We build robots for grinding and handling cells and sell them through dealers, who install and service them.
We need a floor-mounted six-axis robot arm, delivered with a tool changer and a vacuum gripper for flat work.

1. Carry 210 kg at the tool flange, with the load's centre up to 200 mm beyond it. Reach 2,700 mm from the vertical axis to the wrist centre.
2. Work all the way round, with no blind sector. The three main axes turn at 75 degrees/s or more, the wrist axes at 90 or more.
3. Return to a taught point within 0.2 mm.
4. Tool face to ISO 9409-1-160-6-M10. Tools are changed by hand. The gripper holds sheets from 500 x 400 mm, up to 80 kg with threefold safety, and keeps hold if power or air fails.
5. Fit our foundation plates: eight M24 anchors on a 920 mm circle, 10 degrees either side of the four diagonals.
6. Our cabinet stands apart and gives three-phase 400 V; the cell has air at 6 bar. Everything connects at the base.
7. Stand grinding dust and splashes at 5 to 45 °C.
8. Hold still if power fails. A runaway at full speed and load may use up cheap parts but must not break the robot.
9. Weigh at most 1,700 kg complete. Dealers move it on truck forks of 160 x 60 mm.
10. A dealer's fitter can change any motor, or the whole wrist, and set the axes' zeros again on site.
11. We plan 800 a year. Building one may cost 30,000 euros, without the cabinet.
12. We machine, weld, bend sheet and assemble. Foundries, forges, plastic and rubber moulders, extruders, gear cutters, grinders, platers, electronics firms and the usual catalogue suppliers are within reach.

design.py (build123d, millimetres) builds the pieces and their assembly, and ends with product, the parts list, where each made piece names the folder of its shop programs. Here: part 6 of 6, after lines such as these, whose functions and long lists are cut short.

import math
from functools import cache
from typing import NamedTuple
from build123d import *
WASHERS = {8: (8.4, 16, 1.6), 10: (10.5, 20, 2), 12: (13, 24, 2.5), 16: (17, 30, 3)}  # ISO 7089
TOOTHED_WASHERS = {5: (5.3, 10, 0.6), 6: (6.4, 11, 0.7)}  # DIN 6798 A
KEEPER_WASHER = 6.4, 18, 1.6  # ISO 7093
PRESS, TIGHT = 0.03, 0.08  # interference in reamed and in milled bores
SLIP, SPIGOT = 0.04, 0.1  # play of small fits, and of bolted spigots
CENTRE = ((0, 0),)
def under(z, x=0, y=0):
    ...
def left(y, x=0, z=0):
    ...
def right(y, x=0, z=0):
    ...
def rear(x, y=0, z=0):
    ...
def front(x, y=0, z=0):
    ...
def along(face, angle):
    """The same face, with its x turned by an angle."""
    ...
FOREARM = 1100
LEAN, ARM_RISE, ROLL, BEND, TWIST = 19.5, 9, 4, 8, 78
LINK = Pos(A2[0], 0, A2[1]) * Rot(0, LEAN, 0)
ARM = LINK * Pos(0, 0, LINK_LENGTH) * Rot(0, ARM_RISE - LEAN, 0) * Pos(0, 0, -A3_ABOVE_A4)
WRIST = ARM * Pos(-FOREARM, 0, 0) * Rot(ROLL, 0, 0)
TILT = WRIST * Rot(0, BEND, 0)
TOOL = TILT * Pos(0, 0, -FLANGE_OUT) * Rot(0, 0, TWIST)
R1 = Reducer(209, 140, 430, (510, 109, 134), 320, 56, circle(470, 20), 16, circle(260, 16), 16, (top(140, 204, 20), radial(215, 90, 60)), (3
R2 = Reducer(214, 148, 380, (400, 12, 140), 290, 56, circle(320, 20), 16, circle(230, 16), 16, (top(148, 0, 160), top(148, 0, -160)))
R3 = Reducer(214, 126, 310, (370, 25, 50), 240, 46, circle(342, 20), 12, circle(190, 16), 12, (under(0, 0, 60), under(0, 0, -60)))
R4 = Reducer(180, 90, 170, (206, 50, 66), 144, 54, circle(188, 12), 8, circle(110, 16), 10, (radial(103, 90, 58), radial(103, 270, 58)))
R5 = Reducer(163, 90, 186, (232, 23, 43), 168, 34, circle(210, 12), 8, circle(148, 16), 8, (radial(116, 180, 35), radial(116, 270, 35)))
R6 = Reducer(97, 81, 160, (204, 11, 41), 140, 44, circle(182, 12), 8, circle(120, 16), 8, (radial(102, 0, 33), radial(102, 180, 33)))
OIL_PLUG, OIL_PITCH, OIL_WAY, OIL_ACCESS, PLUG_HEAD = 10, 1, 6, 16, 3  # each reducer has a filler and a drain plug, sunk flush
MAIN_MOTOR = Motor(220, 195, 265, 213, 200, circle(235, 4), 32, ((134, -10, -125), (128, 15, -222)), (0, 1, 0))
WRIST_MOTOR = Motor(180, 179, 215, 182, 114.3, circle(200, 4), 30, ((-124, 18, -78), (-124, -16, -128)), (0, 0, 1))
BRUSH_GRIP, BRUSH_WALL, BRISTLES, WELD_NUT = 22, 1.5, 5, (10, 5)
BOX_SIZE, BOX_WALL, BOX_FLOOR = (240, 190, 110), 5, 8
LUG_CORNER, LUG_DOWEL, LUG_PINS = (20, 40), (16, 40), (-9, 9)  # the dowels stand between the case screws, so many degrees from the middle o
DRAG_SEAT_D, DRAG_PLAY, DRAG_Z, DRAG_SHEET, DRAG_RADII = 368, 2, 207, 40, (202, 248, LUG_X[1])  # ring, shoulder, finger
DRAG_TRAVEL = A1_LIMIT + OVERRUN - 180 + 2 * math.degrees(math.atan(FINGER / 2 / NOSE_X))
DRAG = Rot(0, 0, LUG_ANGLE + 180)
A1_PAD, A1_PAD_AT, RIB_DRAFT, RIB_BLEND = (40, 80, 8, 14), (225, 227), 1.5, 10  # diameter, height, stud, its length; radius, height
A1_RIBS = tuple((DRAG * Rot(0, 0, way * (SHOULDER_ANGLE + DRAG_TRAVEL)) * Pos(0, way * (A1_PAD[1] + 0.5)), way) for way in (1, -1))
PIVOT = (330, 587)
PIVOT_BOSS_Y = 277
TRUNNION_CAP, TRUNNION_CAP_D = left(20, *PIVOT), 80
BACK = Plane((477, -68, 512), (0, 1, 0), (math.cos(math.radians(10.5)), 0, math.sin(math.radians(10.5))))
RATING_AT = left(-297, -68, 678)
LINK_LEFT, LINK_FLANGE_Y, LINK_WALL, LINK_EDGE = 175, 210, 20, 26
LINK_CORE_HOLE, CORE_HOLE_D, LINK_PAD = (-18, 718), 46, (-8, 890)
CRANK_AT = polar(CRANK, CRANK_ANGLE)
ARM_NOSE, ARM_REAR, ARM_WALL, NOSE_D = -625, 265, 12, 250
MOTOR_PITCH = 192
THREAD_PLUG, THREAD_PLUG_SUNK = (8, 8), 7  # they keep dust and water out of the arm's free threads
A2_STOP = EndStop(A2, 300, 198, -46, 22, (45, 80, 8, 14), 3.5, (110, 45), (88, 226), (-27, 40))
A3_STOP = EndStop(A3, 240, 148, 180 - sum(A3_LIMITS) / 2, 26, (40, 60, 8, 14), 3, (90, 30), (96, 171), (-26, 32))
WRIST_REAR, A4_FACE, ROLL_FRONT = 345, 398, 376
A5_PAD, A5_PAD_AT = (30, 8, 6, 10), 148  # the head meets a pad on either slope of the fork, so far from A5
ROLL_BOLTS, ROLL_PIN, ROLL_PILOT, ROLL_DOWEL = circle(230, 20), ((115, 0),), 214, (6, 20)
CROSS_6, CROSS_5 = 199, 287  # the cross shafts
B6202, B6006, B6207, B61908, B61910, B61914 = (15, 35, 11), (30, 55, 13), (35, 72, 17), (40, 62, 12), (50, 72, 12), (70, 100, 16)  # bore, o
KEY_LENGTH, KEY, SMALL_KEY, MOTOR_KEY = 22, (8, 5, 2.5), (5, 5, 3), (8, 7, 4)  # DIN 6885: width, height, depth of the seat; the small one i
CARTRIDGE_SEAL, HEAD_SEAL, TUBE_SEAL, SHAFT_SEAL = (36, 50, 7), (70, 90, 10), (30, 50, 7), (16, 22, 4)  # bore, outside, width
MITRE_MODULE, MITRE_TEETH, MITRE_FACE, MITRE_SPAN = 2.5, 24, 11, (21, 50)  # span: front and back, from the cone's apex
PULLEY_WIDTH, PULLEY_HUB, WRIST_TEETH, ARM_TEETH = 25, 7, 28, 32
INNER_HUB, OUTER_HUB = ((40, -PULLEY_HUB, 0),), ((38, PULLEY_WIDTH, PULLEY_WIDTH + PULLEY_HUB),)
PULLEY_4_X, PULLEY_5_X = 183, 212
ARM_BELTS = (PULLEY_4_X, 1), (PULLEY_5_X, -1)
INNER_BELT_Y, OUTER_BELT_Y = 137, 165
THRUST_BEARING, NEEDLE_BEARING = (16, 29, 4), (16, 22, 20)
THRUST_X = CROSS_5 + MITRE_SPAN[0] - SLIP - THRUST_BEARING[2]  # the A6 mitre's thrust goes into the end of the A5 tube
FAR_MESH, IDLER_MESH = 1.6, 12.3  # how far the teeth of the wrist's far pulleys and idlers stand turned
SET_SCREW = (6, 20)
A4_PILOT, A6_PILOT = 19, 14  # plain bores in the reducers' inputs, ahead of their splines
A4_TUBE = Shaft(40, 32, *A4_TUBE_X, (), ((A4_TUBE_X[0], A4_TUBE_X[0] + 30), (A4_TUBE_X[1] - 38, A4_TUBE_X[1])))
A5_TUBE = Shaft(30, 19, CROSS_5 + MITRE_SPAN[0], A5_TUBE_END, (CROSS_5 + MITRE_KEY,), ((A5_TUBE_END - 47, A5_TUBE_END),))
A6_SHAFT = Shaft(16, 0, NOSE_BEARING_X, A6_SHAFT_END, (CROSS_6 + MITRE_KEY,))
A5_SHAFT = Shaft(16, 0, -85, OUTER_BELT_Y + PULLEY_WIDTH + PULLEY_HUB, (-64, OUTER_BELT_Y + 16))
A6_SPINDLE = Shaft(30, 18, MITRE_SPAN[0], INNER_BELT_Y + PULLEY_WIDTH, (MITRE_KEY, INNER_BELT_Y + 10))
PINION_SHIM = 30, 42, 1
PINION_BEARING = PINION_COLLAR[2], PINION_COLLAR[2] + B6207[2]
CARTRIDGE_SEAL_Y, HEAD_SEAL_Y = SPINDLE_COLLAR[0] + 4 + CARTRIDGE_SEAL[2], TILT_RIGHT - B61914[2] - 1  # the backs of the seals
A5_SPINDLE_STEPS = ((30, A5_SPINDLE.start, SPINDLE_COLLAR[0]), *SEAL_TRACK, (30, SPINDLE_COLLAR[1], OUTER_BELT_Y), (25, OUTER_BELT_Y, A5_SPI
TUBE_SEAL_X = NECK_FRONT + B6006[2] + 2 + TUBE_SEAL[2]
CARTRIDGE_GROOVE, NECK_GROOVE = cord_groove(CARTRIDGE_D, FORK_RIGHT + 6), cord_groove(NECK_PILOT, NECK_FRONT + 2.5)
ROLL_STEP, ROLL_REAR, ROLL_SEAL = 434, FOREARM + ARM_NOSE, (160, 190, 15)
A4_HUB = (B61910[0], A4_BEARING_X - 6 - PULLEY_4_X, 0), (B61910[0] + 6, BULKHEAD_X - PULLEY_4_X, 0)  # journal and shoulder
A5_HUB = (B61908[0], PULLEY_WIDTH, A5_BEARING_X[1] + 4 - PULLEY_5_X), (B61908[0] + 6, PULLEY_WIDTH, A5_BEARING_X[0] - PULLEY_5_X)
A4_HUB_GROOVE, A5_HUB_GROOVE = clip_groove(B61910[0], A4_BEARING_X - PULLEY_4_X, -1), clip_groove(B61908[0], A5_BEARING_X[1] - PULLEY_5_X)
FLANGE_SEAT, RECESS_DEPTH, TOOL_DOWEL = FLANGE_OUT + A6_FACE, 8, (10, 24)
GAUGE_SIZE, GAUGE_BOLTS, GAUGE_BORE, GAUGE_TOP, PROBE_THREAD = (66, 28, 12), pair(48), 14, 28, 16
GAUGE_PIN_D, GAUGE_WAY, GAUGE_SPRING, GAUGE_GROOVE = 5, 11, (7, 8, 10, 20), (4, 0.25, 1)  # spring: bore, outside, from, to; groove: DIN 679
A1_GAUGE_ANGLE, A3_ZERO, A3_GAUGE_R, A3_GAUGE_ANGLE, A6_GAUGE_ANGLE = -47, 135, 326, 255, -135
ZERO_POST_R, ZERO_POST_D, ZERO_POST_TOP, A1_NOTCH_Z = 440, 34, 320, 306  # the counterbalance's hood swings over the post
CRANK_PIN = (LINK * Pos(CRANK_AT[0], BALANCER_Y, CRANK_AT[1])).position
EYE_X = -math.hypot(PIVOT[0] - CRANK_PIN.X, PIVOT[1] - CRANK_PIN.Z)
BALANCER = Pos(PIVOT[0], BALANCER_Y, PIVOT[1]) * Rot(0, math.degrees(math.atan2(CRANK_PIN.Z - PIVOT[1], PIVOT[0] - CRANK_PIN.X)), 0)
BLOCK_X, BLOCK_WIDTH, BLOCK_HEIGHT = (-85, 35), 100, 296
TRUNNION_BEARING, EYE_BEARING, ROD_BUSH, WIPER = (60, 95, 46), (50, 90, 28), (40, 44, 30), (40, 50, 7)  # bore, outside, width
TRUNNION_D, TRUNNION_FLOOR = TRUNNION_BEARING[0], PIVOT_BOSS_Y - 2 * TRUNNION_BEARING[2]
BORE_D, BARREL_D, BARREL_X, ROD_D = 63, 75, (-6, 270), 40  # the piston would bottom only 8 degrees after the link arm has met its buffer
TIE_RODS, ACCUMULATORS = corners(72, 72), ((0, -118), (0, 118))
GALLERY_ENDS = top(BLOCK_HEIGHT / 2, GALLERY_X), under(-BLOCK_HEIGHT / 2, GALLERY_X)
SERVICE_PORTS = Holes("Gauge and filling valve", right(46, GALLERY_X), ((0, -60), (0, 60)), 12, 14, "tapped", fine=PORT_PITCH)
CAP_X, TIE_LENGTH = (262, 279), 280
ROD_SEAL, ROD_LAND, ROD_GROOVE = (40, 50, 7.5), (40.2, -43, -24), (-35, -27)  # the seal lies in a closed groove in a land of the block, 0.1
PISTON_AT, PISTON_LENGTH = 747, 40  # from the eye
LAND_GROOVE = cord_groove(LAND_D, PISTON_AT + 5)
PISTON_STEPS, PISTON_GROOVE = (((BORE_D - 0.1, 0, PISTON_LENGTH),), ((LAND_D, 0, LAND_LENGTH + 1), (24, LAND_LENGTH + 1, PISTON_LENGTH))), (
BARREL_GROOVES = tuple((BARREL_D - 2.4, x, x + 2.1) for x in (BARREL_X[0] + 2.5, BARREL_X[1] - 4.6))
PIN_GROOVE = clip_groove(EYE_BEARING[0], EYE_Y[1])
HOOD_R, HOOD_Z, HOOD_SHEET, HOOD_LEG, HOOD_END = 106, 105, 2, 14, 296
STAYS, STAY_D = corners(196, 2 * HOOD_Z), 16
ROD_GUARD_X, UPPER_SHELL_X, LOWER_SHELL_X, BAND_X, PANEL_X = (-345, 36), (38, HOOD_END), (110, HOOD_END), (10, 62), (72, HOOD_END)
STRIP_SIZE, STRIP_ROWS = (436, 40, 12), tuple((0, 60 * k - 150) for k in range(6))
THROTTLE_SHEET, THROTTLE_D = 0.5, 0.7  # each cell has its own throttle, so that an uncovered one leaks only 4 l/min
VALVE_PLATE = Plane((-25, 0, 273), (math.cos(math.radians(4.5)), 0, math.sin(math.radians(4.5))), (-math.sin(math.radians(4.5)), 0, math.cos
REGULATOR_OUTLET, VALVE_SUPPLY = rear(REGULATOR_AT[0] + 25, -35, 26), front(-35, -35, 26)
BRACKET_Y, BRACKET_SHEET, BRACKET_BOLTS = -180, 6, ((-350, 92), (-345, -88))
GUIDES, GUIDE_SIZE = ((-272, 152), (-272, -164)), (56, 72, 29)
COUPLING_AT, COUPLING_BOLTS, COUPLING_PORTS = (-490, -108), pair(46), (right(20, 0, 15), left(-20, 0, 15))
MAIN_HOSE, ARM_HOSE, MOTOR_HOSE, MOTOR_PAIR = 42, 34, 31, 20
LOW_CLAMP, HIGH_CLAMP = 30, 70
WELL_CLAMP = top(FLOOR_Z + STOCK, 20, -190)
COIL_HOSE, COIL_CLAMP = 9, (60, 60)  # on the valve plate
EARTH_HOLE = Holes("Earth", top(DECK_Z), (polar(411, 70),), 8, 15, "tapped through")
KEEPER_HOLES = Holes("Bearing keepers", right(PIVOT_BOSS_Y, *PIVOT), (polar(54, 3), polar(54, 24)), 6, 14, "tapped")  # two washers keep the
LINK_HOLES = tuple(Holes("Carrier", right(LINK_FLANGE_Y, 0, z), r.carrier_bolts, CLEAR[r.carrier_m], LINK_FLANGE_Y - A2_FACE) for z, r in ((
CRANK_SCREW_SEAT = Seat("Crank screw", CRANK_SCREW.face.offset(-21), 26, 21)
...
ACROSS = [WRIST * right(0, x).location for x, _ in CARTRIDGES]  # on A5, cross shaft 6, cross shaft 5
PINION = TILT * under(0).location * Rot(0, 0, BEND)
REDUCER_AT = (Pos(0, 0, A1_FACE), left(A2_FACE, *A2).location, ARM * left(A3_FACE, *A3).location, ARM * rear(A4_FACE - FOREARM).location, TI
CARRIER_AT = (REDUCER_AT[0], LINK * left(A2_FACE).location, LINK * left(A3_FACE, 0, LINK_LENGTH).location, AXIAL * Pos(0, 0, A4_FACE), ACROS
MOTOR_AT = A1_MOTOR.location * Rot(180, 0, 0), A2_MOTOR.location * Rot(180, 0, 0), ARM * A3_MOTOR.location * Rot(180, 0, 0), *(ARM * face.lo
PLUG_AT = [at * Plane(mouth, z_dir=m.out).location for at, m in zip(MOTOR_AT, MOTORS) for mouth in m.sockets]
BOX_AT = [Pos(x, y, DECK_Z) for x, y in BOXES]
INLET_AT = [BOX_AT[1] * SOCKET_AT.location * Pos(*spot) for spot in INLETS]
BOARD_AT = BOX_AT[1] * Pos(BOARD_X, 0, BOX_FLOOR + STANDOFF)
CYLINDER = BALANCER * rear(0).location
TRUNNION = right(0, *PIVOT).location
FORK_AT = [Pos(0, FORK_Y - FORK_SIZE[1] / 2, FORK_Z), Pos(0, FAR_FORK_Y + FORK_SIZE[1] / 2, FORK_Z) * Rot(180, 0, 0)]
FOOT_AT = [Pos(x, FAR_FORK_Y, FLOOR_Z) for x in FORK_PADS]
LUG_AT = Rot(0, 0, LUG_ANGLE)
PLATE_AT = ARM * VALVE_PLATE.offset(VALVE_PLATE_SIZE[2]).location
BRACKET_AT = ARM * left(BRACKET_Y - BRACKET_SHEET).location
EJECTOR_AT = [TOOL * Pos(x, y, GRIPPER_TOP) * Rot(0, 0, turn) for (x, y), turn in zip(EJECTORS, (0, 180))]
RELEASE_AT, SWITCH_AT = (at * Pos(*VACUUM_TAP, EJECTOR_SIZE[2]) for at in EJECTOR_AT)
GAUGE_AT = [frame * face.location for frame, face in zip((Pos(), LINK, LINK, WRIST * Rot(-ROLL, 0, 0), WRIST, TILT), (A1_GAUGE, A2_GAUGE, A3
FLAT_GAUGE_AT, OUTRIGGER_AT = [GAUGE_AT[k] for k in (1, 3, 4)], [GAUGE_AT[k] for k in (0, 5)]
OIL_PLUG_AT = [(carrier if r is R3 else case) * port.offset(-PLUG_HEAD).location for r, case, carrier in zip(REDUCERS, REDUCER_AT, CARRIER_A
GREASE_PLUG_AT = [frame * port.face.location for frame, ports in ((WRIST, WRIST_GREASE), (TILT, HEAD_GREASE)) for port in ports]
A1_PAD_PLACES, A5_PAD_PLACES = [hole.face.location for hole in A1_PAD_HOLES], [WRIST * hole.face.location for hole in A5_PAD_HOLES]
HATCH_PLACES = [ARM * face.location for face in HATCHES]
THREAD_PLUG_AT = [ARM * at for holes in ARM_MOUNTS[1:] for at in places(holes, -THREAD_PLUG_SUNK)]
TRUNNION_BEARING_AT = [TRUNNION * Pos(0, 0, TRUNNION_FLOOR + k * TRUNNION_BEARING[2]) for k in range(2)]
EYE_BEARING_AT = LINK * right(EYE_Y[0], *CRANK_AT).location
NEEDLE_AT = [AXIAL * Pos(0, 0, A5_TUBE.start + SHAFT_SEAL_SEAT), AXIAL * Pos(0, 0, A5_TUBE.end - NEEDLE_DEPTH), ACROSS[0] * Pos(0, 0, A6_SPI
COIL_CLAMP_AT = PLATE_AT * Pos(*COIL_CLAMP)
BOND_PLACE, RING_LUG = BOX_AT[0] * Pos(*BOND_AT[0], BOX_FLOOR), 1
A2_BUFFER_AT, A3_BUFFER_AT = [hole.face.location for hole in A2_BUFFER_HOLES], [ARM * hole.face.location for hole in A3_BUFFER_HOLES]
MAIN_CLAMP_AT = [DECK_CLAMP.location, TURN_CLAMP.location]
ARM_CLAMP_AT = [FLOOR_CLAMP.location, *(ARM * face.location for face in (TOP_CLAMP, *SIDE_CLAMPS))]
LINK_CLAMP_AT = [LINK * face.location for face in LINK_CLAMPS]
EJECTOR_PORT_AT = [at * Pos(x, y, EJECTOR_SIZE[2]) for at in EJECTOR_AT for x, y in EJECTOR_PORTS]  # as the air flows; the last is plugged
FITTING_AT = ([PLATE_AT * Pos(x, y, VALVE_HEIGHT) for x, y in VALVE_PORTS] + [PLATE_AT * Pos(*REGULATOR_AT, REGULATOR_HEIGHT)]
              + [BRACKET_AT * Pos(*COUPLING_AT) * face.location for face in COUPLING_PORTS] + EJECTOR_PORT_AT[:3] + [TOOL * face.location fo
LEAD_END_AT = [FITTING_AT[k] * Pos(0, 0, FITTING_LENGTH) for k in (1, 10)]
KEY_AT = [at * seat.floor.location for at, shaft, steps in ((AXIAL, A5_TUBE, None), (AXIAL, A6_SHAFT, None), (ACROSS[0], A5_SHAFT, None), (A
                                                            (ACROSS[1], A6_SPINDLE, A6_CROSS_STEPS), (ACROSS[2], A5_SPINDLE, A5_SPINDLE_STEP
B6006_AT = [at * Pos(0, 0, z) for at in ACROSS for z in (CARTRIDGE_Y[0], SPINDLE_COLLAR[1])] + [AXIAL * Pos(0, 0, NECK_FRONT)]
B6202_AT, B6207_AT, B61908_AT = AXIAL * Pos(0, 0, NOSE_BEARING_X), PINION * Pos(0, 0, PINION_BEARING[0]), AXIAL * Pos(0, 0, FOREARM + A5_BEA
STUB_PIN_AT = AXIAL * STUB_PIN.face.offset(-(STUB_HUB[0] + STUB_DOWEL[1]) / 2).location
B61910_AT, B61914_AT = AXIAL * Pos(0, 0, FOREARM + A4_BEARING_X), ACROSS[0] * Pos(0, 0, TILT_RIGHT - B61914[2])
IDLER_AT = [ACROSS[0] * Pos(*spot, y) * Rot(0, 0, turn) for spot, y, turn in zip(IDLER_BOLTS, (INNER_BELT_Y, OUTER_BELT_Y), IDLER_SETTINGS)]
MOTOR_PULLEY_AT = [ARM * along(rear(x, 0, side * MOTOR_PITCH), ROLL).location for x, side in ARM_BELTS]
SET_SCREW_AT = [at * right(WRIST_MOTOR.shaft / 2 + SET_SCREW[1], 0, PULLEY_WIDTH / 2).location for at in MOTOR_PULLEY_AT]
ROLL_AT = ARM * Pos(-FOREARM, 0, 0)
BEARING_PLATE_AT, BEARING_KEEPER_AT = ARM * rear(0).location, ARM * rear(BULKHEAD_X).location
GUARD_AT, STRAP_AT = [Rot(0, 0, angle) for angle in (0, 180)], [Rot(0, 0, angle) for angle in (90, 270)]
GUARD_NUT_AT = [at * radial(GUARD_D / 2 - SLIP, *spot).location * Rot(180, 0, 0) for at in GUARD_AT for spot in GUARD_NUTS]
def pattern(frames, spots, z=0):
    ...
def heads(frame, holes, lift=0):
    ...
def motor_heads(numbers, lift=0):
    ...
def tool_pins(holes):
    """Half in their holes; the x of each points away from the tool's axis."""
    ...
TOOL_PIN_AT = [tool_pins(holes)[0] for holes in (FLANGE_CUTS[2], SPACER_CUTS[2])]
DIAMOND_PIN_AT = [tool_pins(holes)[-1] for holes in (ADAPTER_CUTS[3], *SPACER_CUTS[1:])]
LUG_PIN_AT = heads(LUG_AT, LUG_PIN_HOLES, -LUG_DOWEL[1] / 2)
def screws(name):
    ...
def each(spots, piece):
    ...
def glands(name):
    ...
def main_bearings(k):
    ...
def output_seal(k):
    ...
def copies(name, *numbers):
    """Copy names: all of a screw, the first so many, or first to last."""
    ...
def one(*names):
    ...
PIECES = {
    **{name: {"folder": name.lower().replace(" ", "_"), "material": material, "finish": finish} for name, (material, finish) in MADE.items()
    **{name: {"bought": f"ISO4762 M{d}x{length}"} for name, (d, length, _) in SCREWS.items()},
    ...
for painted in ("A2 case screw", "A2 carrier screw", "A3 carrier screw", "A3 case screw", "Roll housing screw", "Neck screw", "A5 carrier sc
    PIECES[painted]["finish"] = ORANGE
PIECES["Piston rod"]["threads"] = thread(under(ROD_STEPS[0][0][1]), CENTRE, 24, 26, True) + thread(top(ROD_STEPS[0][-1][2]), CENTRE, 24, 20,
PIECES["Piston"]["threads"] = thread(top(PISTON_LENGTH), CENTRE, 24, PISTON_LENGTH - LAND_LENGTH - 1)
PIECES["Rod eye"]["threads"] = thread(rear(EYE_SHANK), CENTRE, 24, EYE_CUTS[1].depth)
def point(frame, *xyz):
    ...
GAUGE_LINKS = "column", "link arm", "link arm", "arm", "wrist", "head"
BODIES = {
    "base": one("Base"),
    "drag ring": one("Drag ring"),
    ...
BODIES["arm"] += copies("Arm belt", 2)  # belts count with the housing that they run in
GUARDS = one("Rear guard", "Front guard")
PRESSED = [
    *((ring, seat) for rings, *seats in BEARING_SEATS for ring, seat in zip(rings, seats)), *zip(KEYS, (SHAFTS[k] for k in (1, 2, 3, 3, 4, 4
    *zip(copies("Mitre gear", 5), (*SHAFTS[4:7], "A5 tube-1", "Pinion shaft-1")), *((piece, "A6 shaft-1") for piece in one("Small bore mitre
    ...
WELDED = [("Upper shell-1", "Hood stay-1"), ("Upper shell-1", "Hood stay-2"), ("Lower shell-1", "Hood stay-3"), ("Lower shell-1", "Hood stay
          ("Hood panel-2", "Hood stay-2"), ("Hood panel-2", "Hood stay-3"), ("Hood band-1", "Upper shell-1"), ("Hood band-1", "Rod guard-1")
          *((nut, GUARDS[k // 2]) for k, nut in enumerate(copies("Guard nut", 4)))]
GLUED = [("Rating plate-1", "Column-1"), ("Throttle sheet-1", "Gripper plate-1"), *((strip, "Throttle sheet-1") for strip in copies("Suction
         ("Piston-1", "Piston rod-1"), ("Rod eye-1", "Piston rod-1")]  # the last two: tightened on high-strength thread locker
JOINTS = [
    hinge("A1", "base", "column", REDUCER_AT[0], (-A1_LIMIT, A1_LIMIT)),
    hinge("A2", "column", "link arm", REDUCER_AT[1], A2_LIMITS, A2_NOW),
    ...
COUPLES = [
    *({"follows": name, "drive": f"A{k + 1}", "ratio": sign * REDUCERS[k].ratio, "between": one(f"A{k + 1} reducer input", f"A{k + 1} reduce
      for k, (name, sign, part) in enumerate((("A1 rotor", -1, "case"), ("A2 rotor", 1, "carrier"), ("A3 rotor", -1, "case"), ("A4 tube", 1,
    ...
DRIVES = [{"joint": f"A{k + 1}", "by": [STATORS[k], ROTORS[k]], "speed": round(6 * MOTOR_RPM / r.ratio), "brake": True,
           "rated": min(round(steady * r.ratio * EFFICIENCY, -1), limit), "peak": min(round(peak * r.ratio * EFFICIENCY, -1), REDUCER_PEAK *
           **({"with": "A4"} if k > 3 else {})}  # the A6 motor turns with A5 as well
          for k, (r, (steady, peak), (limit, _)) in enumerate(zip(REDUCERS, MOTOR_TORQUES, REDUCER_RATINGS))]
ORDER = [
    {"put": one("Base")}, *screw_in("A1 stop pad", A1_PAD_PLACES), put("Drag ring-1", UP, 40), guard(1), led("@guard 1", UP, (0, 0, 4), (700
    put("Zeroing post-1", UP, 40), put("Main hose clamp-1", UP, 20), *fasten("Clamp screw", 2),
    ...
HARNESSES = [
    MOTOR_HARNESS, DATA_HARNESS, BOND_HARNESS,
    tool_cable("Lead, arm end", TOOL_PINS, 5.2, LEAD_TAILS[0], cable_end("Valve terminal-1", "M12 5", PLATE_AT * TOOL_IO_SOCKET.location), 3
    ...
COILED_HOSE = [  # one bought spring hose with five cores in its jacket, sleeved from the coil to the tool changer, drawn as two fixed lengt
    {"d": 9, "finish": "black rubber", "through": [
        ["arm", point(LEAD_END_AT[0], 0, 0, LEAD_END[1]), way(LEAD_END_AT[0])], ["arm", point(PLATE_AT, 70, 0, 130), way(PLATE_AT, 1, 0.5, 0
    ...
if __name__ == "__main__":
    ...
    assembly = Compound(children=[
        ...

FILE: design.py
        WRIST * make_wrist_body(),  # Wrist body-1
        WRIST * make_wrist_cover(),  # Wrist cover-1
        ACROSS[0] * make_centring_plug(),  # Centring plug-1
        TILT * make_tilting_housing(),  # Tilting housing-1
        TOOL * make_tool_flange(),  # Tool flange-1
        REDUCER_AT[0] * make_reducer_case(R1),  # A1 reducer case-1
        CARRIER_AT[0] * make_reducer_carrier(R1),  # A1 reducer carrier-1
        REDUCER_AT[0] * make_reducer_input(R1, MAIN_MOTOR.shaft, 25),  # A1 reducer input-1
        *main_bearings(0),  # A1 main bearing
        output_seal(0),  # A1 output seal-1
        REDUCER_AT[1] * make_reducer_case(R2),  # A2 reducer case-1
        CARRIER_AT[1] * make_reducer_carrier(R2),  # A2 reducer carrier-1
        REDUCER_AT[1] * make_reducer_input(R2, MAIN_MOTOR.shaft, 25),  # A2 reducer input-1
        *main_bearings(1),  # A2 main bearing
        output_seal(1),  # A2 output seal-1
        REDUCER_AT[2] * make_reducer_case(R3),  # A3 reducer case-1
        CARRIER_AT[2] * make_reducer_carrier(R3),  # A3 reducer carrier-1
        REDUCER_AT[2] * make_reducer_input(R3, MAIN_MOTOR.shaft, 103),  # A3 reducer input-1
        *main_bearings(2),  # A3 main bearing
        output_seal(2),  # A3 output seal-1
        REDUCER_AT[3] * make_reducer_case(R4),  # A4 reducer case-1
        CARRIER_AT[3] * make_reducer_carrier(R4),  # A4 reducer carrier-1
        CARRIER_AT[3] * make_reducer_input(R4, A4_TUBE.d, 0, -0.02, A4_PILOT),  # A4 reducer input-1
        *main_bearings(3),  # A4 main bearing
        output_seal(3),  # A4 output seal-1
        REDUCER_AT[4] * make_reducer_case(R5),  # A5 reducer case-1
        CARRIER_AT[4] * make_reducer_carrier(R5),  # A5 reducer carrier-1
        CARRIER_AT[4] * make_reducer_input(R5, A5_SHAFT.d, 0, -0.02),  # A5 reducer input-1
        *main_bearings(4),  # A5 main bearing
        output_seal(4),  # A5 output seal-1
        REDUCER_AT[5] * make_reducer_case(R6),  # A6 reducer case-1
        CARRIER_AT[5] * make_reducer_carrier(R6),  # A6 reducer carrier-1
        REDUCER_AT[5] * Rot(0, 0, -BEND) * make_reducer_input(R6, 20, 0, pilot=A6_PILOT),  # A6 reducer input-1
        *main_bearings(5),  # A6 main bearing
        output_seal(5),  # A6 output seal-1
        *each(MOTOR_AT[:3], make_motor(MAIN_MOTOR)),  # Main motor
        *each(MOTOR_AT[:3], make_rotor(MAIN_MOTOR, 58)),  # Main motor rotor
        *each(MOTOR_AT[3:], make_motor(WRIST_MOTOR)),  # Wrist motor
        *each([at * Rot(0, 0, -ROLL) for at in MOTOR_AT[3:5]], make_rotor(WRIST_MOTOR, ARM_REAR - PULLEY_4_X)),  # Wrist motor rotor
        MOTOR_AT[5] * Rot(0, 0, -ROLL) * make_rotor(WRIST_MOTOR, 0),  # Hollow motor rotor-1
        *each(PLUG_AT, make_motor_plug()),  # Motor plug
        AXIAL * make_a4_tube(),  # A4 tube-1
        AXIAL * make_a5_tube(),  # A5 tube-1
        AXIAL * make_a6_shaft(),  # A6 shaft-1
        AXIAL * make_spline_stub(),  # Spline stub-1
        STUB_PIN_AT * make_dowel(*STUB_DOWEL),  # Stub pin-1
        ACROSS[0] * make_a5_shaft(),  # A5 shaft-1
        ACROSS[0] * make_a6_spindle(),  # A6 spindle-1
        ACROSS[1] * make_a6_cross_shaft(),  # A6 cross shaft-1
        ACROSS[2] * make_a5_spindle(),  # A5 spindle-1
        PINION * make_pinion_shaft(),  # Pinion shaft-1
        *each(ACROSS, make_cartridge()),  # Cartridge
        *each([*ACROSS, AXIAL * Pos(0, 0, CROSS_5), PINION], make_mitre_gear(30)),  # Mitre gear
        AXIAL * Pos(0, 0, CROSS_6) * make_mitre_gear(A6_SHAFT.d),  # Small bore mitre gear-1
        *each(KEY_AT[:1] + KEY_AT[4:], make_key(*KEY[:2])),  # Key
        *each(KEY_AT[1:4], make_key(*SMALL_KEY[:2])),  # Small key

        ACROSS[0] * Pos(0, 0, INNER_BELT_Y) * make_pulley(WRIST_TEETH, 30, INNER_HUB, rim=0),  # A6 plain pulley-1
        ACROSS[1] * Pos(0, 0, INNER_BELT_Y) * make_pulley(WRIST_TEETH, 30, INNER_HUB, turn=FAR_MESH),  # A6 wrist pulley-1
        ACROSS[0] * Pos(0, 0, OUTER_BELT_Y) * make_pulley(WRIST_TEETH, A5_SHAFT.d, OUTER_HUB, rim=0),  # A5 plain pulley-1
        ACROSS[2] * Pos(0, 0, OUTER_BELT_Y) * make_pulley(WRIST_TEETH, A5_SPINDLE_STEPS[0][-1][0], OUTER_HUB, turn=FAR_MESH),  # A5 wrist pulley-1
        *each(IDLER_AT, make_idler()),  # Belt tensioner
        IDLER_AT[0] * make_short_idler_post(),  # Short idler post-1
        IDLER_AT[1] * make_long_idler_post(),  # Long idler post-1
        AXIAL * make_thrust_sleeve(),  # Thrust sleeve-1
        AXIAL * Pos(0, 0, THRUST_X) * make_ring(THRUST_BEARING[0] - PRESS / 3, *THRUST_BEARING[1:]),  # Thrust bearing-1
        ACROSS[0] * Pos(0, 0, INNER_BELT_Y) * make_belt(wrist_wheels(0)),  # A6 wrist belt-1
        ACROSS[0] * Pos(0, 0, OUTER_BELT_Y) * make_belt(wrist_wheels(1)),  # A5 wrist belt-1
        AXIAL * Pos(0, 0, FOREARM + PULLEY_4_X) * make_tube_pulley(A4_TUBE.d, A4_HUB, A4_HUB_GROOVE),  # A4 tube pulley-1
        AXIAL * Pos(0, 0, FOREARM + PULLEY_5_X) * make_tube_pulley(A5_TUBE.d, A5_HUB, A5_HUB_GROOVE),  # A5 tube pulley-1
        *each(MOTOR_PULLEY_AT, make_pulley(ARM_TEETH, WRIST_MOTOR.shaft, rim=0, fit=SLIP, set_screw=True)),  # Motor pulley
        *each(SET_SCREW_AT, make_set_screw(*SET_SCREW)),  # Set screw
        *each([ARM * along(rear(x), way * 90).location for x, way in ARM_BELTS], make_belt([((x, 0), ARM_TEETH) for x in (0, MOTOR_PITCH)], ROLL)),  # Arm belt
        *each(B6006_AT, make_bearing_ring(B6006, True)),  # Bearing 6006 inner ring
        *each(B6006_AT, make_bearing_ring(B6006, False)),  # Bearing 6006 outer ring
        B6202_AT * make_bearing_ring(B6202, True),  # Bearing 6202 inner ring-1
        B6202_AT * make_bearing_ring(B6202, False),  # Bearing 6202 outer ring-1
        B6207_AT * make_bearing_ring(B6207, True),  # Bearing 6207 inner ring-1
        B6207_AT * make_bearing_ring(B6207, False),  # Bearing 6207 outer ring-1
        PINION * Pos(0, 0, MITRE_SPAN[1]) * make_ring(PINION_SHIM[0] + SPIGOT, *PINION_SHIM[1:]),  # Pinion shim-1
        PINION * Pos(0, 0, PINION_BEARING[1]) * circlip(B6207[0]),  # Pinion circlip-1
        PINION * Pos(0, 0, PINION_BEARING[1]) * circlip(B6207[1]),  # Web circlip-1
        B61908_AT * make_bearing_ring(B61908, True),  # Bearing 61908 inner ring-1
        B61908_AT * make_bearing_ring(B61908, False),  # Bearing 61908 outer ring-1
        B61910_AT * make_bearing_ring(B61910, True),  # Bearing 61910 inner ring-1
        B61910_AT * make_bearing_ring(B61910, False),  # Bearing 61910 outer ring-1
        B61914_AT * make_bearing_ring(B61914, True),  # Bearing 61914 inner ring-1
        B61914_AT * make_bearing_ring(B61914, False),  # Bearing 61914 outer ring-1
        *each(NEEDLE_AT, make_ring(NEEDLE_BEARING[0] + SLIP, NEEDLE_BEARING[1] + PRESS, NEEDLE_BEARING[2])),  # Needle bearing
        AXIAL * Pos(0, 0, ROLL_FRONT + 1) * make_lip_seal(ROLL_SEAL[0], ROLL_SEAL[1] + 0.4, ROLL_SEAL[2]),  # Neck seal-1
        *each(pattern(ACROSS, CENTRE, CARTRIDGE_SEAL_Y), make_shaft_seal(*CARTRIDGE_SEAL)),  # Cartridge seal
        ACROSS[0] * Pos(0, 0, HEAD_SEAL_Y) * make_shaft_seal(*HEAD_SEAL),  # Head seal-1
        AXIAL * Pos(0, 0, TUBE_SEAL_X) * make_shaft_seal(*TUBE_SEAL),  # Tube seal-1
        *each([at * Pos(0, 0, shaft.start + SHAFT_SEAL_SEAT - 0.5) for at, shaft in ((AXIAL, A5_TUBE), (ACROSS[0], A6_SPINDLE))], make_shaft_seal(*SHAFT_SEAL)),  # Shaft seal
        *each(ACROSS, o_ring(CARTRIDGE_GROOVE)),  # Cartridge O-ring
        AXIAL * o_ring(NECK_GROOVE),  # Neck O-ring-1
        REDUCER_AT[4] * o_ring(R5.groove),  # A5 O-ring-1
        REDUCER_AT[5] * o_ring(R6.groove),  # A6 O-ring-1
        BEARING_PLATE_AT * make_bearing_plate(),  # Bearing plate-1
        BEARING_KEEPER_AT * make_bearing_keeper(),  # Bearing keeper-1
        B61908_AT * under(0).location * circlip(B61908[1]),  # Plate circlip-1
        B61908_AT * Pos(0, 0, B61908[2]) * circlip(B61908[0]),  # A5 hub circlip-1
        ROLL_AT * rear(ROLL_REAR - ROLL_DOWEL[1] / 2, *ROLL_PIN[0]).location * make_diamond_pin(*ROLL_DOWEL),  # Wrist pin-1
        *each(HATCH_PLACES, make_hatch()),  # Hatch
        *each(THREAD_PLUG_AT, make_set_screw(*THREAD_PLUG)),  # Thread plug
        *each(FLAT_GAUGE_AT, make_gauge_holder()),  # Gauge holder
        GAUGE_AT[2] * make_gauge_stand(),  # Gauge stand-1
        *each(OUTRIGGER_AT, make_gauge_outrigger()),  # Gauge outrigger
        *each(GAUGE_AT, make_gauge_cartridge()),  # Gauge cartridge
        *each(FLAT_GAUGE_AT, make_long_gauge_pin()),  # Long gauge pin
        *each([GAUGE_AT[k] for k in (0, 2, 5)], make_short_gauge_pin()),  # Short gauge pin
        *each(pattern(GAUGE_AT, CENTRE, GAUGE_SPRING[2]), make_gauge_spring()),  # Gauge spring
        *each(pattern(GAUGE_AT, CENTRE, GAUGE_GROOVE[2] - 0.7), make_circlip(GAUGE_GROOVE[0], 9, 0.7, 3.3)),  # Gauge clip
        *each(pattern(GAUGE_AT, CENTRE, GAUGE_TOP), make_gauge_cap()),  # Gauge cap
        Rot(0, 0, A1_GAUGE_ANGLE) * Pos(ZERO_POST_R, 0) * make_zeroing_post(),  # Zeroing post-1
        DRAG * Pos(0, 0, DRAG_Z) * make_drag_ring(),  # Drag ring-1
        LUG_AT * make_stop_lug(),  # Stop lug-1
        LUG_PIN_AT[0] * make_dowel(*LUG_DOWEL),  # Lug pin-1
        LUG_PIN_AT[1] * Rot(0, 0, 90) * make_diamond_pin(*LUG_DOWEL),  # Lug diamond pin-1
        *each(A1_PAD_PLACES, make_crash_buffer(*A1_PAD)),  # A1 stop pad
        *each(A5_PAD_PLACES, make_stop_pad(*A5_PAD)),  # A5 stop pad
        *each(A2_BUFFER_AT, make_crash_buffer(*A2_STOP.buffer, A2_STOP.wall)),  # A2 buffer
        *each(A3_BUFFER_AT, make_crash_buffer(*A3_STOP.buffer, A3_STOP.wall)),  # A3 buffer
        *each(OIL_PLUG_AT, make_screw_plug(OIL_PLUG, 8)),  # Oil plug
        *each([*GREASE_PLUG_AT, BALANCER * GALLERY_ENDS[0].location], make_screw_plug(16)),  # Screw plug
        BALANCER * GALLERY_ENDS[1].location * make_screw_plug(16),  # Bursting plug-1
        heads(BALANCER, SERVICE_PORTS)[0] * make_pressure_gauge(),  # Pressure gauge-1
        heads(BALANCER, SERVICE_PORTS)[1] * make_filling_valve(),  # Filling valve-1
        CYLINDER * Pos(0, 0, CAP_X[1]) * make_breather(),  # Breather-1
        BALANCER * make_cylinder_block(),  # Cylinder block-1
        CYLINDER * make_barrel(),  # Barrel-1
        *each([CYLINDER * Pos(0, 0, (start + end) / 2) for _, start, end in BARREL_GROOVES], make_o_ring(BARREL_GROOVES[0][0], 1.5)),  # Barrel seal
        BALANCER * make_cylinder_cap(),  # Cylinder cap-1
        CYLINDER * Pos(0, 0, EYE_X) * make_piston_rod(),  # Piston rod-1
        CYLINDER * Pos(0, 0, EYE_X + PISTON_AT) * make_piston(),  # Piston-1
        CYLINDER * under(EYE_X + PISTON_AT + PISTON_GROOVE[2]).location * make_cup_seal(PISTON_GROOVE[0] - 0.5, BORE_D + 1, 8),  # Piston seal-1
        CYLINDER * Pos(0, 0, (sum(ROD_GROOVE) - ROD_SEAL[2]) / 2) * make_cup_seal(ROD_SEAL[0] - 1, ROD_SEAL[1] + 0.5, ROD_SEAL[2]),  # Rod seal-1
        CYLINDER * Pos(0, 0, EYE_X) * o_ring(LAND_GROOVE),  # Land seal-1
        CYLINDER * under(BLOCK_X[0] + WIPER[2]).location * make_lip_seal(WIPER[0], WIPER[1] + 0.2, WIPER[2]),  # Rod wiper-1
        CYLINDER * Pos(0, 0, ROD_LAND[1] - ROD_BUSH[2]) * make_ring(ROD_D + 2 * PRESS, ROD_BUSH[1] + 2 * PRESS, ROD_BUSH[2]),  # Rod bush-1
        EYE_BEARING_AT * make_bearing_ring(EYE_BEARING, True),  # Bearing 2210 inner ring-1
        EYE_BEARING_AT * make_bearing_ring(EYE_BEARING, False),  # Bearing 2210 outer ring-1
        BALANCER * Pos(EYE_X, 0, 0) * make_rod_eye(),  # Rod eye-1
        LINK * right(0, *CRANK_AT).location * make_crank_pin(),  # Crank pin-1
        *each([LINK * right(PIN_GROOVE[1] + 0.05, *CRANK_AT).location, B61910_AT * under(0).location], circlip(EYE_BEARING[0])),  # Circlip
        *each(TRUNNION_BEARING_AT, make_bearing_ring(TRUNNION_BEARING, True)),  # Bearing 5012 inner ring
        *each(TRUNNION_BEARING_AT, make_bearing_ring(TRUNNION_BEARING, False)),  # Bearing 5012 outer ring
        TRUNNION * Pos(0, 0, PIVOT_BOSS_Y) * make_ring(TRUNNION_D + 0.2, 75, 3),  # Trunnion washer-1
        left(TRUNNION_FLOOR, *PIVOT).location * make_retainer(),  # Retainer-1
        TRUNNION_CAP.offset(-10).location * make_ring(0, TRUNNION_CAP_D + 1.2, 10),  # Trunnion cap-1
        *each(pattern(CYLINDER, TIE_RODS, CAP_X[1] + 14), make_tie_rod()),  # Tie rod
        *each(pattern(CYLINDER, TIE_RODS, CAP_X[1]), make_nut()),  # Tie rod nut
        *each(pattern(CYLINDER, ACCUMULATORS, BLOCK_X[1]), make_accumulator()),  # Accumulator
        BALANCER * front(BLOCK_X[0]).location * make_hood_former(),  # Hood former-1
        *each(pattern(CYLINDER, STAYS), make_hood_stay()),  # Hood stay
        BALANCER * Pos(0, 0, HOOD_Z) * make_rod_guard(),  # Rod guard-1
        BALANCER * Pos(0, 0, HOOD_Z) * make_hood_band(),  # Hood band-1
        BALANCER * Pos(0, 0, HOOD_Z) * make_upper_shell(),  # Upper shell-1
        BALANCER * Rot(180, 0, 0) * Pos(0, 0, HOOD_Z) * make_lower_shell(),  # Lower shell-1
        *each([BALANCER * Rot(turn, 0, 0) * left(STAYS[0][0] - STAY_D / 2, sum(PANEL_X) / 2).location for turn in (0, 180)], make_hood_panel()),  # Hood panel
        CYLINDER * Pos(0, 0, HOOD_END) * make_hood_end(),  # Hood end-1
        GUARD_AT[0] * make_rear_guard(),  # Rear guard-1
        GUARD_AT[1] * make_front_guard(),  # Front guard-1
        *each(GUARD_AT, make_brush_strip()),  # Brush strip
        *each(STRAP_AT, make_guard_strap()),  # Guard strap
        *each(GUARD_NUT_AT, flat(hexagon(WELD_NUT[0]), WELD_NUT[1], (6, CENTRE))),  # Guard nut
        LINK * left(LINK_LEFT, *LINK_CORE_HOLE).location * make_core_plug(),  # Core plug-1
        BOX_AT[0] * make_motor_box(),  # Motor box-1
        BOX_AT[1] * make_resolver_box(),  # Resolver box-1
        *each(pattern(BOX_AT, CENTRE, BOX_SIZE[2]), make_box_lid()),  # Box lid
        *glands("Main gland"),  # Main gland
        *glands("Wrist gland"),  # Wrist gland
        *glands("Resolver gland"),  # Resolver gland
        *glands("Valve gland"),  # Valve gland
        *glands("Hose gland"),  # Hose gland
        BOX_AT[0] * SOCKET_AT.location * make_power_socket(),  # Power socket-1
        *each(INLET_AT[:2], make_data_socket()),  # Data socket
        INLET_AT[2] * make_air_inlet(),  # Air inlet-1
        *each(pattern(BOARD_AT, BOARD_BOLTS, -STANDOFF), make_standoff()),  # Standoff
        BOARD_AT * make_resolver_board(),  # Resolver board-1
        BACK.location * make_rear_cover(),  # Rear cover-1
        RATING_AT.location * make_rating_plate(),  # Rating plate-1
        *each(FORK_AT, make_fork_pocket()),  # Fork pocket
        *each(FOOT_AT, make_fork_foot()),  # Fork foot
        *each(MAIN_CLAMP_AT, make_hose_clamp(MAIN_HOSE, LOW_CLAMP)),  # Main hose clamp
        WELL_CLAMP.location * make_hose_clamp(MOTOR_PAIR, LOW_CLAMP),  # Cable clamp-1
        *each(ARM_CLAMP_AT[:3], make_hose_clamp(ARM_HOSE, LOW_CLAMP)),  # Arm hose clamp
        ARM_CLAMP_AT[3] * make_hose_clamp(MOTOR_HOSE, LOW_CLAMP),  # Motor hose clamp-1
        *each(LINK_CLAMP_AT, make_hose_clamp(ARM_HOSE, HIGH_CLAMP)),  # Link hose clamp
        ARM * VALVE_PLATE.location * make_valve_plate(),  # Valve plate-1
        PLATE_AT * make_valve_terminal(),  # Valve terminal-1
        PLATE_AT * make_regulator(),  # Regulator-1
        PLATE_AT * REGULATOR_OUTLET.location * make_supply_nipple(),  # Supply nipple-1
        COIL_CLAMP_AT * make_hose_clamp(COIL_HOSE, LOW_CLAMP),  # Coil clamp-1
        ARM * left(BRACKET_Y).location * make_hose_bracket(),  # Hose bracket-1
        *each(heads(ARM, ARM_MOUNTS[0]), make_bracket_post()),  # Bracket post
        *each(pattern(BRACKET_AT, GUIDES), make_hose_guide()),  # Hose guide
        BRACKET_AT * Pos(*COUPLING_AT) * make_air_coupling(),  # Air coupling-1
        *each(FITTING_AT, make_fitting()),  # Air fitting
        EJECTOR_PORT_AT[3] * make_screw_plug(12),  # Air plug-1
        TOOL * make_tool_adapter(),  # Tool adapter-1
        *each(TOOL_PIN_AT, make_dowel(*TOOL_DOWEL)),  # Tool pin
        *each(DIAMOND_PIN_AT, make_diamond_pin(*TOOL_DOWEL)),  # Diamond pin
        *each(tool_pins(FLANGE_CUTS[-1]), make_diamond_pin(*TOOL_DOWEL)),  # Flange pin
        TOOL * make_changer_master(),  # Changer master-1
        TOOL * make_changer_tool(),  # Changer tool side-1
        TOOL * make_gripper_spacer(),  # Gripper spacer-1
        TOOL * make_gripper_plate(),  # Gripper plate-1
        *each(EJECTOR_AT, make_ejector()),  # Ejector
        RELEASE_AT * make_release_valve(),  # Release valve-1
        SWITCH_AT * make_vacuum_switch(),  # Vacuum switch-1
        *each(LEAD_END_AT, make_lead_end()),  # Lead end
        TOOL * Pos(0, 0, GRIPPER_FACE - THROTTLE_SHEET) * make_throttle_sheet(),  # Throttle sheet-1
        *each(pattern(TOOL, STRIP_ROWS, GRIPPER_FACE - THROTTLE_SHEET - STRIP_SIZE[2]), make_suction_strip()),  # Suction strip
        *each(heads(LINK, LINK_HOLES[0]), make_ring(*WASHERS[16])),  # A2 washer
        *each(heads(LINK, LINK_HOLES[1]), make_ring(*WASHERS[12])),  # A3 washer
        places(EARTH_HOLE)[0] * make_ring(*WASHERS[8]),  # Earth washer-1
        heads(LINK, CRANK_SCREW_SEAT)[0] * make_ring(*WASHERS[12]),  # Crank washer-1
        *each(motor_heads((4, 5, 6)), make_ring(*WASHERS[10])),  # Motor washer
        *each(heads(ROLL_AT, ROLL_CUTS[0]), make_ring(*WASHERS[8])),  # Roll housing washer
        *each(heads(WRIST, NECK_CUTS[0]), make_ring(*WASHERS[8])),  # Neck washer
        *each(heads(WRIST, CHEEK_HOLES), make_ring(*WASHERS[8])),  # A5 washer
        *each(pattern(BOX_AT, LID_BOLTS, BOX_SIZE[2] + LID_SHEET), make_ring(*TOOTHED_WASHERS[5])),  # Lid washer
        BOND_PLACE * make_ring(*TOOTHED_WASHERS[6]),  # Bond washer-1
        *each(places(KEEPER_HOLES), make_ring(*KEEPER_WASHER)),  # Keeper washer
        *screws("A1 carrier screw"),  # A1 carrier screw
        *screws("A1 case screw"),  # A1 case screw
        *screws("Lug screw"),  # Lug screw
        *screws("A2 case screw"),  # A2 case screw
        *screws("A2 carrier screw"),  # A2 carrier screw
        *screws("A3 carrier screw"),  # A3 carrier screw
        *screws("A3 case screw"),  # A3 case screw
        *screws("Motor screw"),  # Motor screw
        *screws("Wrist motor screw"),  # Wrist motor screw
        *screws("Roll housing screw"),  # Roll housing screw
        *screws("A4 case screw"),  # A4 case screw
        *screws("A4 carrier screw"),  # A4 carrier screw
        *screws("Neck screw"),  # Neck screw
        *screws("A5 carrier screw"),  # A5 carrier screw
        *screws("A5 case screw"),  # A5 case screw
        *screws("A6 case screw"),  # A6 case screw
        *screws("Flange screw"),  # Flange screw
        *screws("Bearing plate screw"),  # Bearing plate screw
        *screws("Bearing keeper screw"),  # Bearing keeper screw

        *screws("Cartridge screw"),  # Cartridge screw
        *screws("Wrist cover screw"),  # Wrist cover screw
        *screws("Hatch screw"),  # Hatch screw
        *screws("Gauge screw"),  # Gauge screw
        *screws("Gauge stand screw"),  # Gauge stand screw
        *screws("Crank screw"),  # Crank screw
        *screws("Short idler screw"),  # Short idler screw
        *screws("Long idler screw"),  # Long idler screw
        *screws("Earth screw"),  # Earth screw
        *screws("Bond screw"),  # Bond screw
        *screws("Guard screw"),  # Guard screw
        *screws("Strap screw"),  # Strap screw
        *screws("Box screw"),  # Box screw
        *screws("Lid screw"),  # Lid screw
        *screws("Socket screw"),  # Socket screw
        *screws("Board screw"),  # Board screw
        *screws("Rear cover screw"),  # Rear cover screw
        *screws("Fork pocket screw"),  # Fork pocket screw
        *screws("Fork foot screw"),  # Fork foot screw
        *screws("Retainer screw"),  # Retainer screw
        *screws("Keeper screw"),  # Keeper screw
        *screws("Former screw"),  # Former screw
        *screws("Stay screw"),  # Stay screw
        *screws("Hood screw"),  # Hood screw
        *screws("Clamp screw"),  # Clamp screw
        *screws("Coil clamp screw"),  # Coil clamp screw
        *screws("Link clamp screw"),  # Link clamp screw
        *screws("Valve plate screw"),  # Valve plate screw
        *screws("Valve screw"),  # Valve screw
        *screws("Bracket screw"),  # Bracket screw
        *screws("Guide screw"),  # Guide screw
        *screws("Adapter screw"),  # Adapter screw
        *screws("Changer screw"),  # Changer screw
        *screws("Ejector screw"),  # Ejector screw
        *screws("Gripper screw"),  # Gripper screw
    ])

    product = {
        "name": "Six-axis industrial robot, 210 kg, with vacuum gripper",
        "yearly": 800,
        "pieces": PIECES,
        "bodies": BODIES,
        "joins": [[*pieces, how] for how, pairs in (("press", PRESSED), ("weld", WELDED), ("glue", GLUED), ("clamp", zip(copies("Brush strip", 2), GUARDS))) for pieces in pairs],
        "joints": JOINTS,
        "loops": [{"between": ["rod", "link arm"], "at": CRANK_PIN, "axis": [0, 1, 0]}],
        "stops": [{"joint": "drag ring", "at": side * DRAG_TRAVEL, "between": ["Drag ring-1", f"A1 stop pad-{k}"]} for k, (_, side) in enumerate(A1_RIBS, 1)]
                 + [{"joint": f"A{k} gauge pin", "at": 0, "between": [f"Gauge clip-{k}", f"Gauge cartridge-{k}"]} for k in range(1, 7)],
        "followers": [{"joint": "drag ring", "between": one("Drag ring", "Stop lug"), "pushed": True}],
        "springs": [{"copy": f"Gauge spring-{k}", "from": [on, point(at, 0, 0, GAUGE_SPRING[2])], "to": [f"A{k} gauge pin", point(at, 0, 0, GAUGE_SPRING[3])]} for k, (on, at) in enumerate(zip(GAUGE_LINKS, GAUGE_AT), 1)],
        "couples": COUPLES,
        "drives": DRIVES,
        "tools": [{"on": "Tool flange-1", "at": point(TOOL), "payload_kg": 210}],
        "harnesses": HARNESSES,
        "cables": COILED_HOSE,
        "order": ORDER,
        "show": [
            {"move": {"A1": -50, "A2": 62, "A3": 5, "A5": -50}, "seconds": 1.6},
            {"move": {"A1": 40, "A2": 25, "A3": -20, "A4": 90, "A5": -20, "A6": -90}, "seconds": 1.8},
            {"move": {"A1": 62, "A2": 38, "A3": -28, "A4": 110, "A5": -100, "A6": -360}, "seconds": 1.8},
            {"move": {"A1": 0, "A2": -14, "A3": 8, "A4": 0, "A5": 0, "A6": 0}, "seconds": 2},
        ],
        "stands": False,
        "mounted": ["Base-1"],
        "spec": {"grams": 1270000 + 60000,  # the bare robot, and an estimate for fork pockets, air supply and gripper
                 "volts": 400, "flows": [{"of": "oil", "bar": 170, "in": point(CYLINDER, *spot, BLOCK_X[1]), "out": point(CYLINDER, 0, 25, 18), "bore": 8} for spot in ACCUMULATORS]},
    }
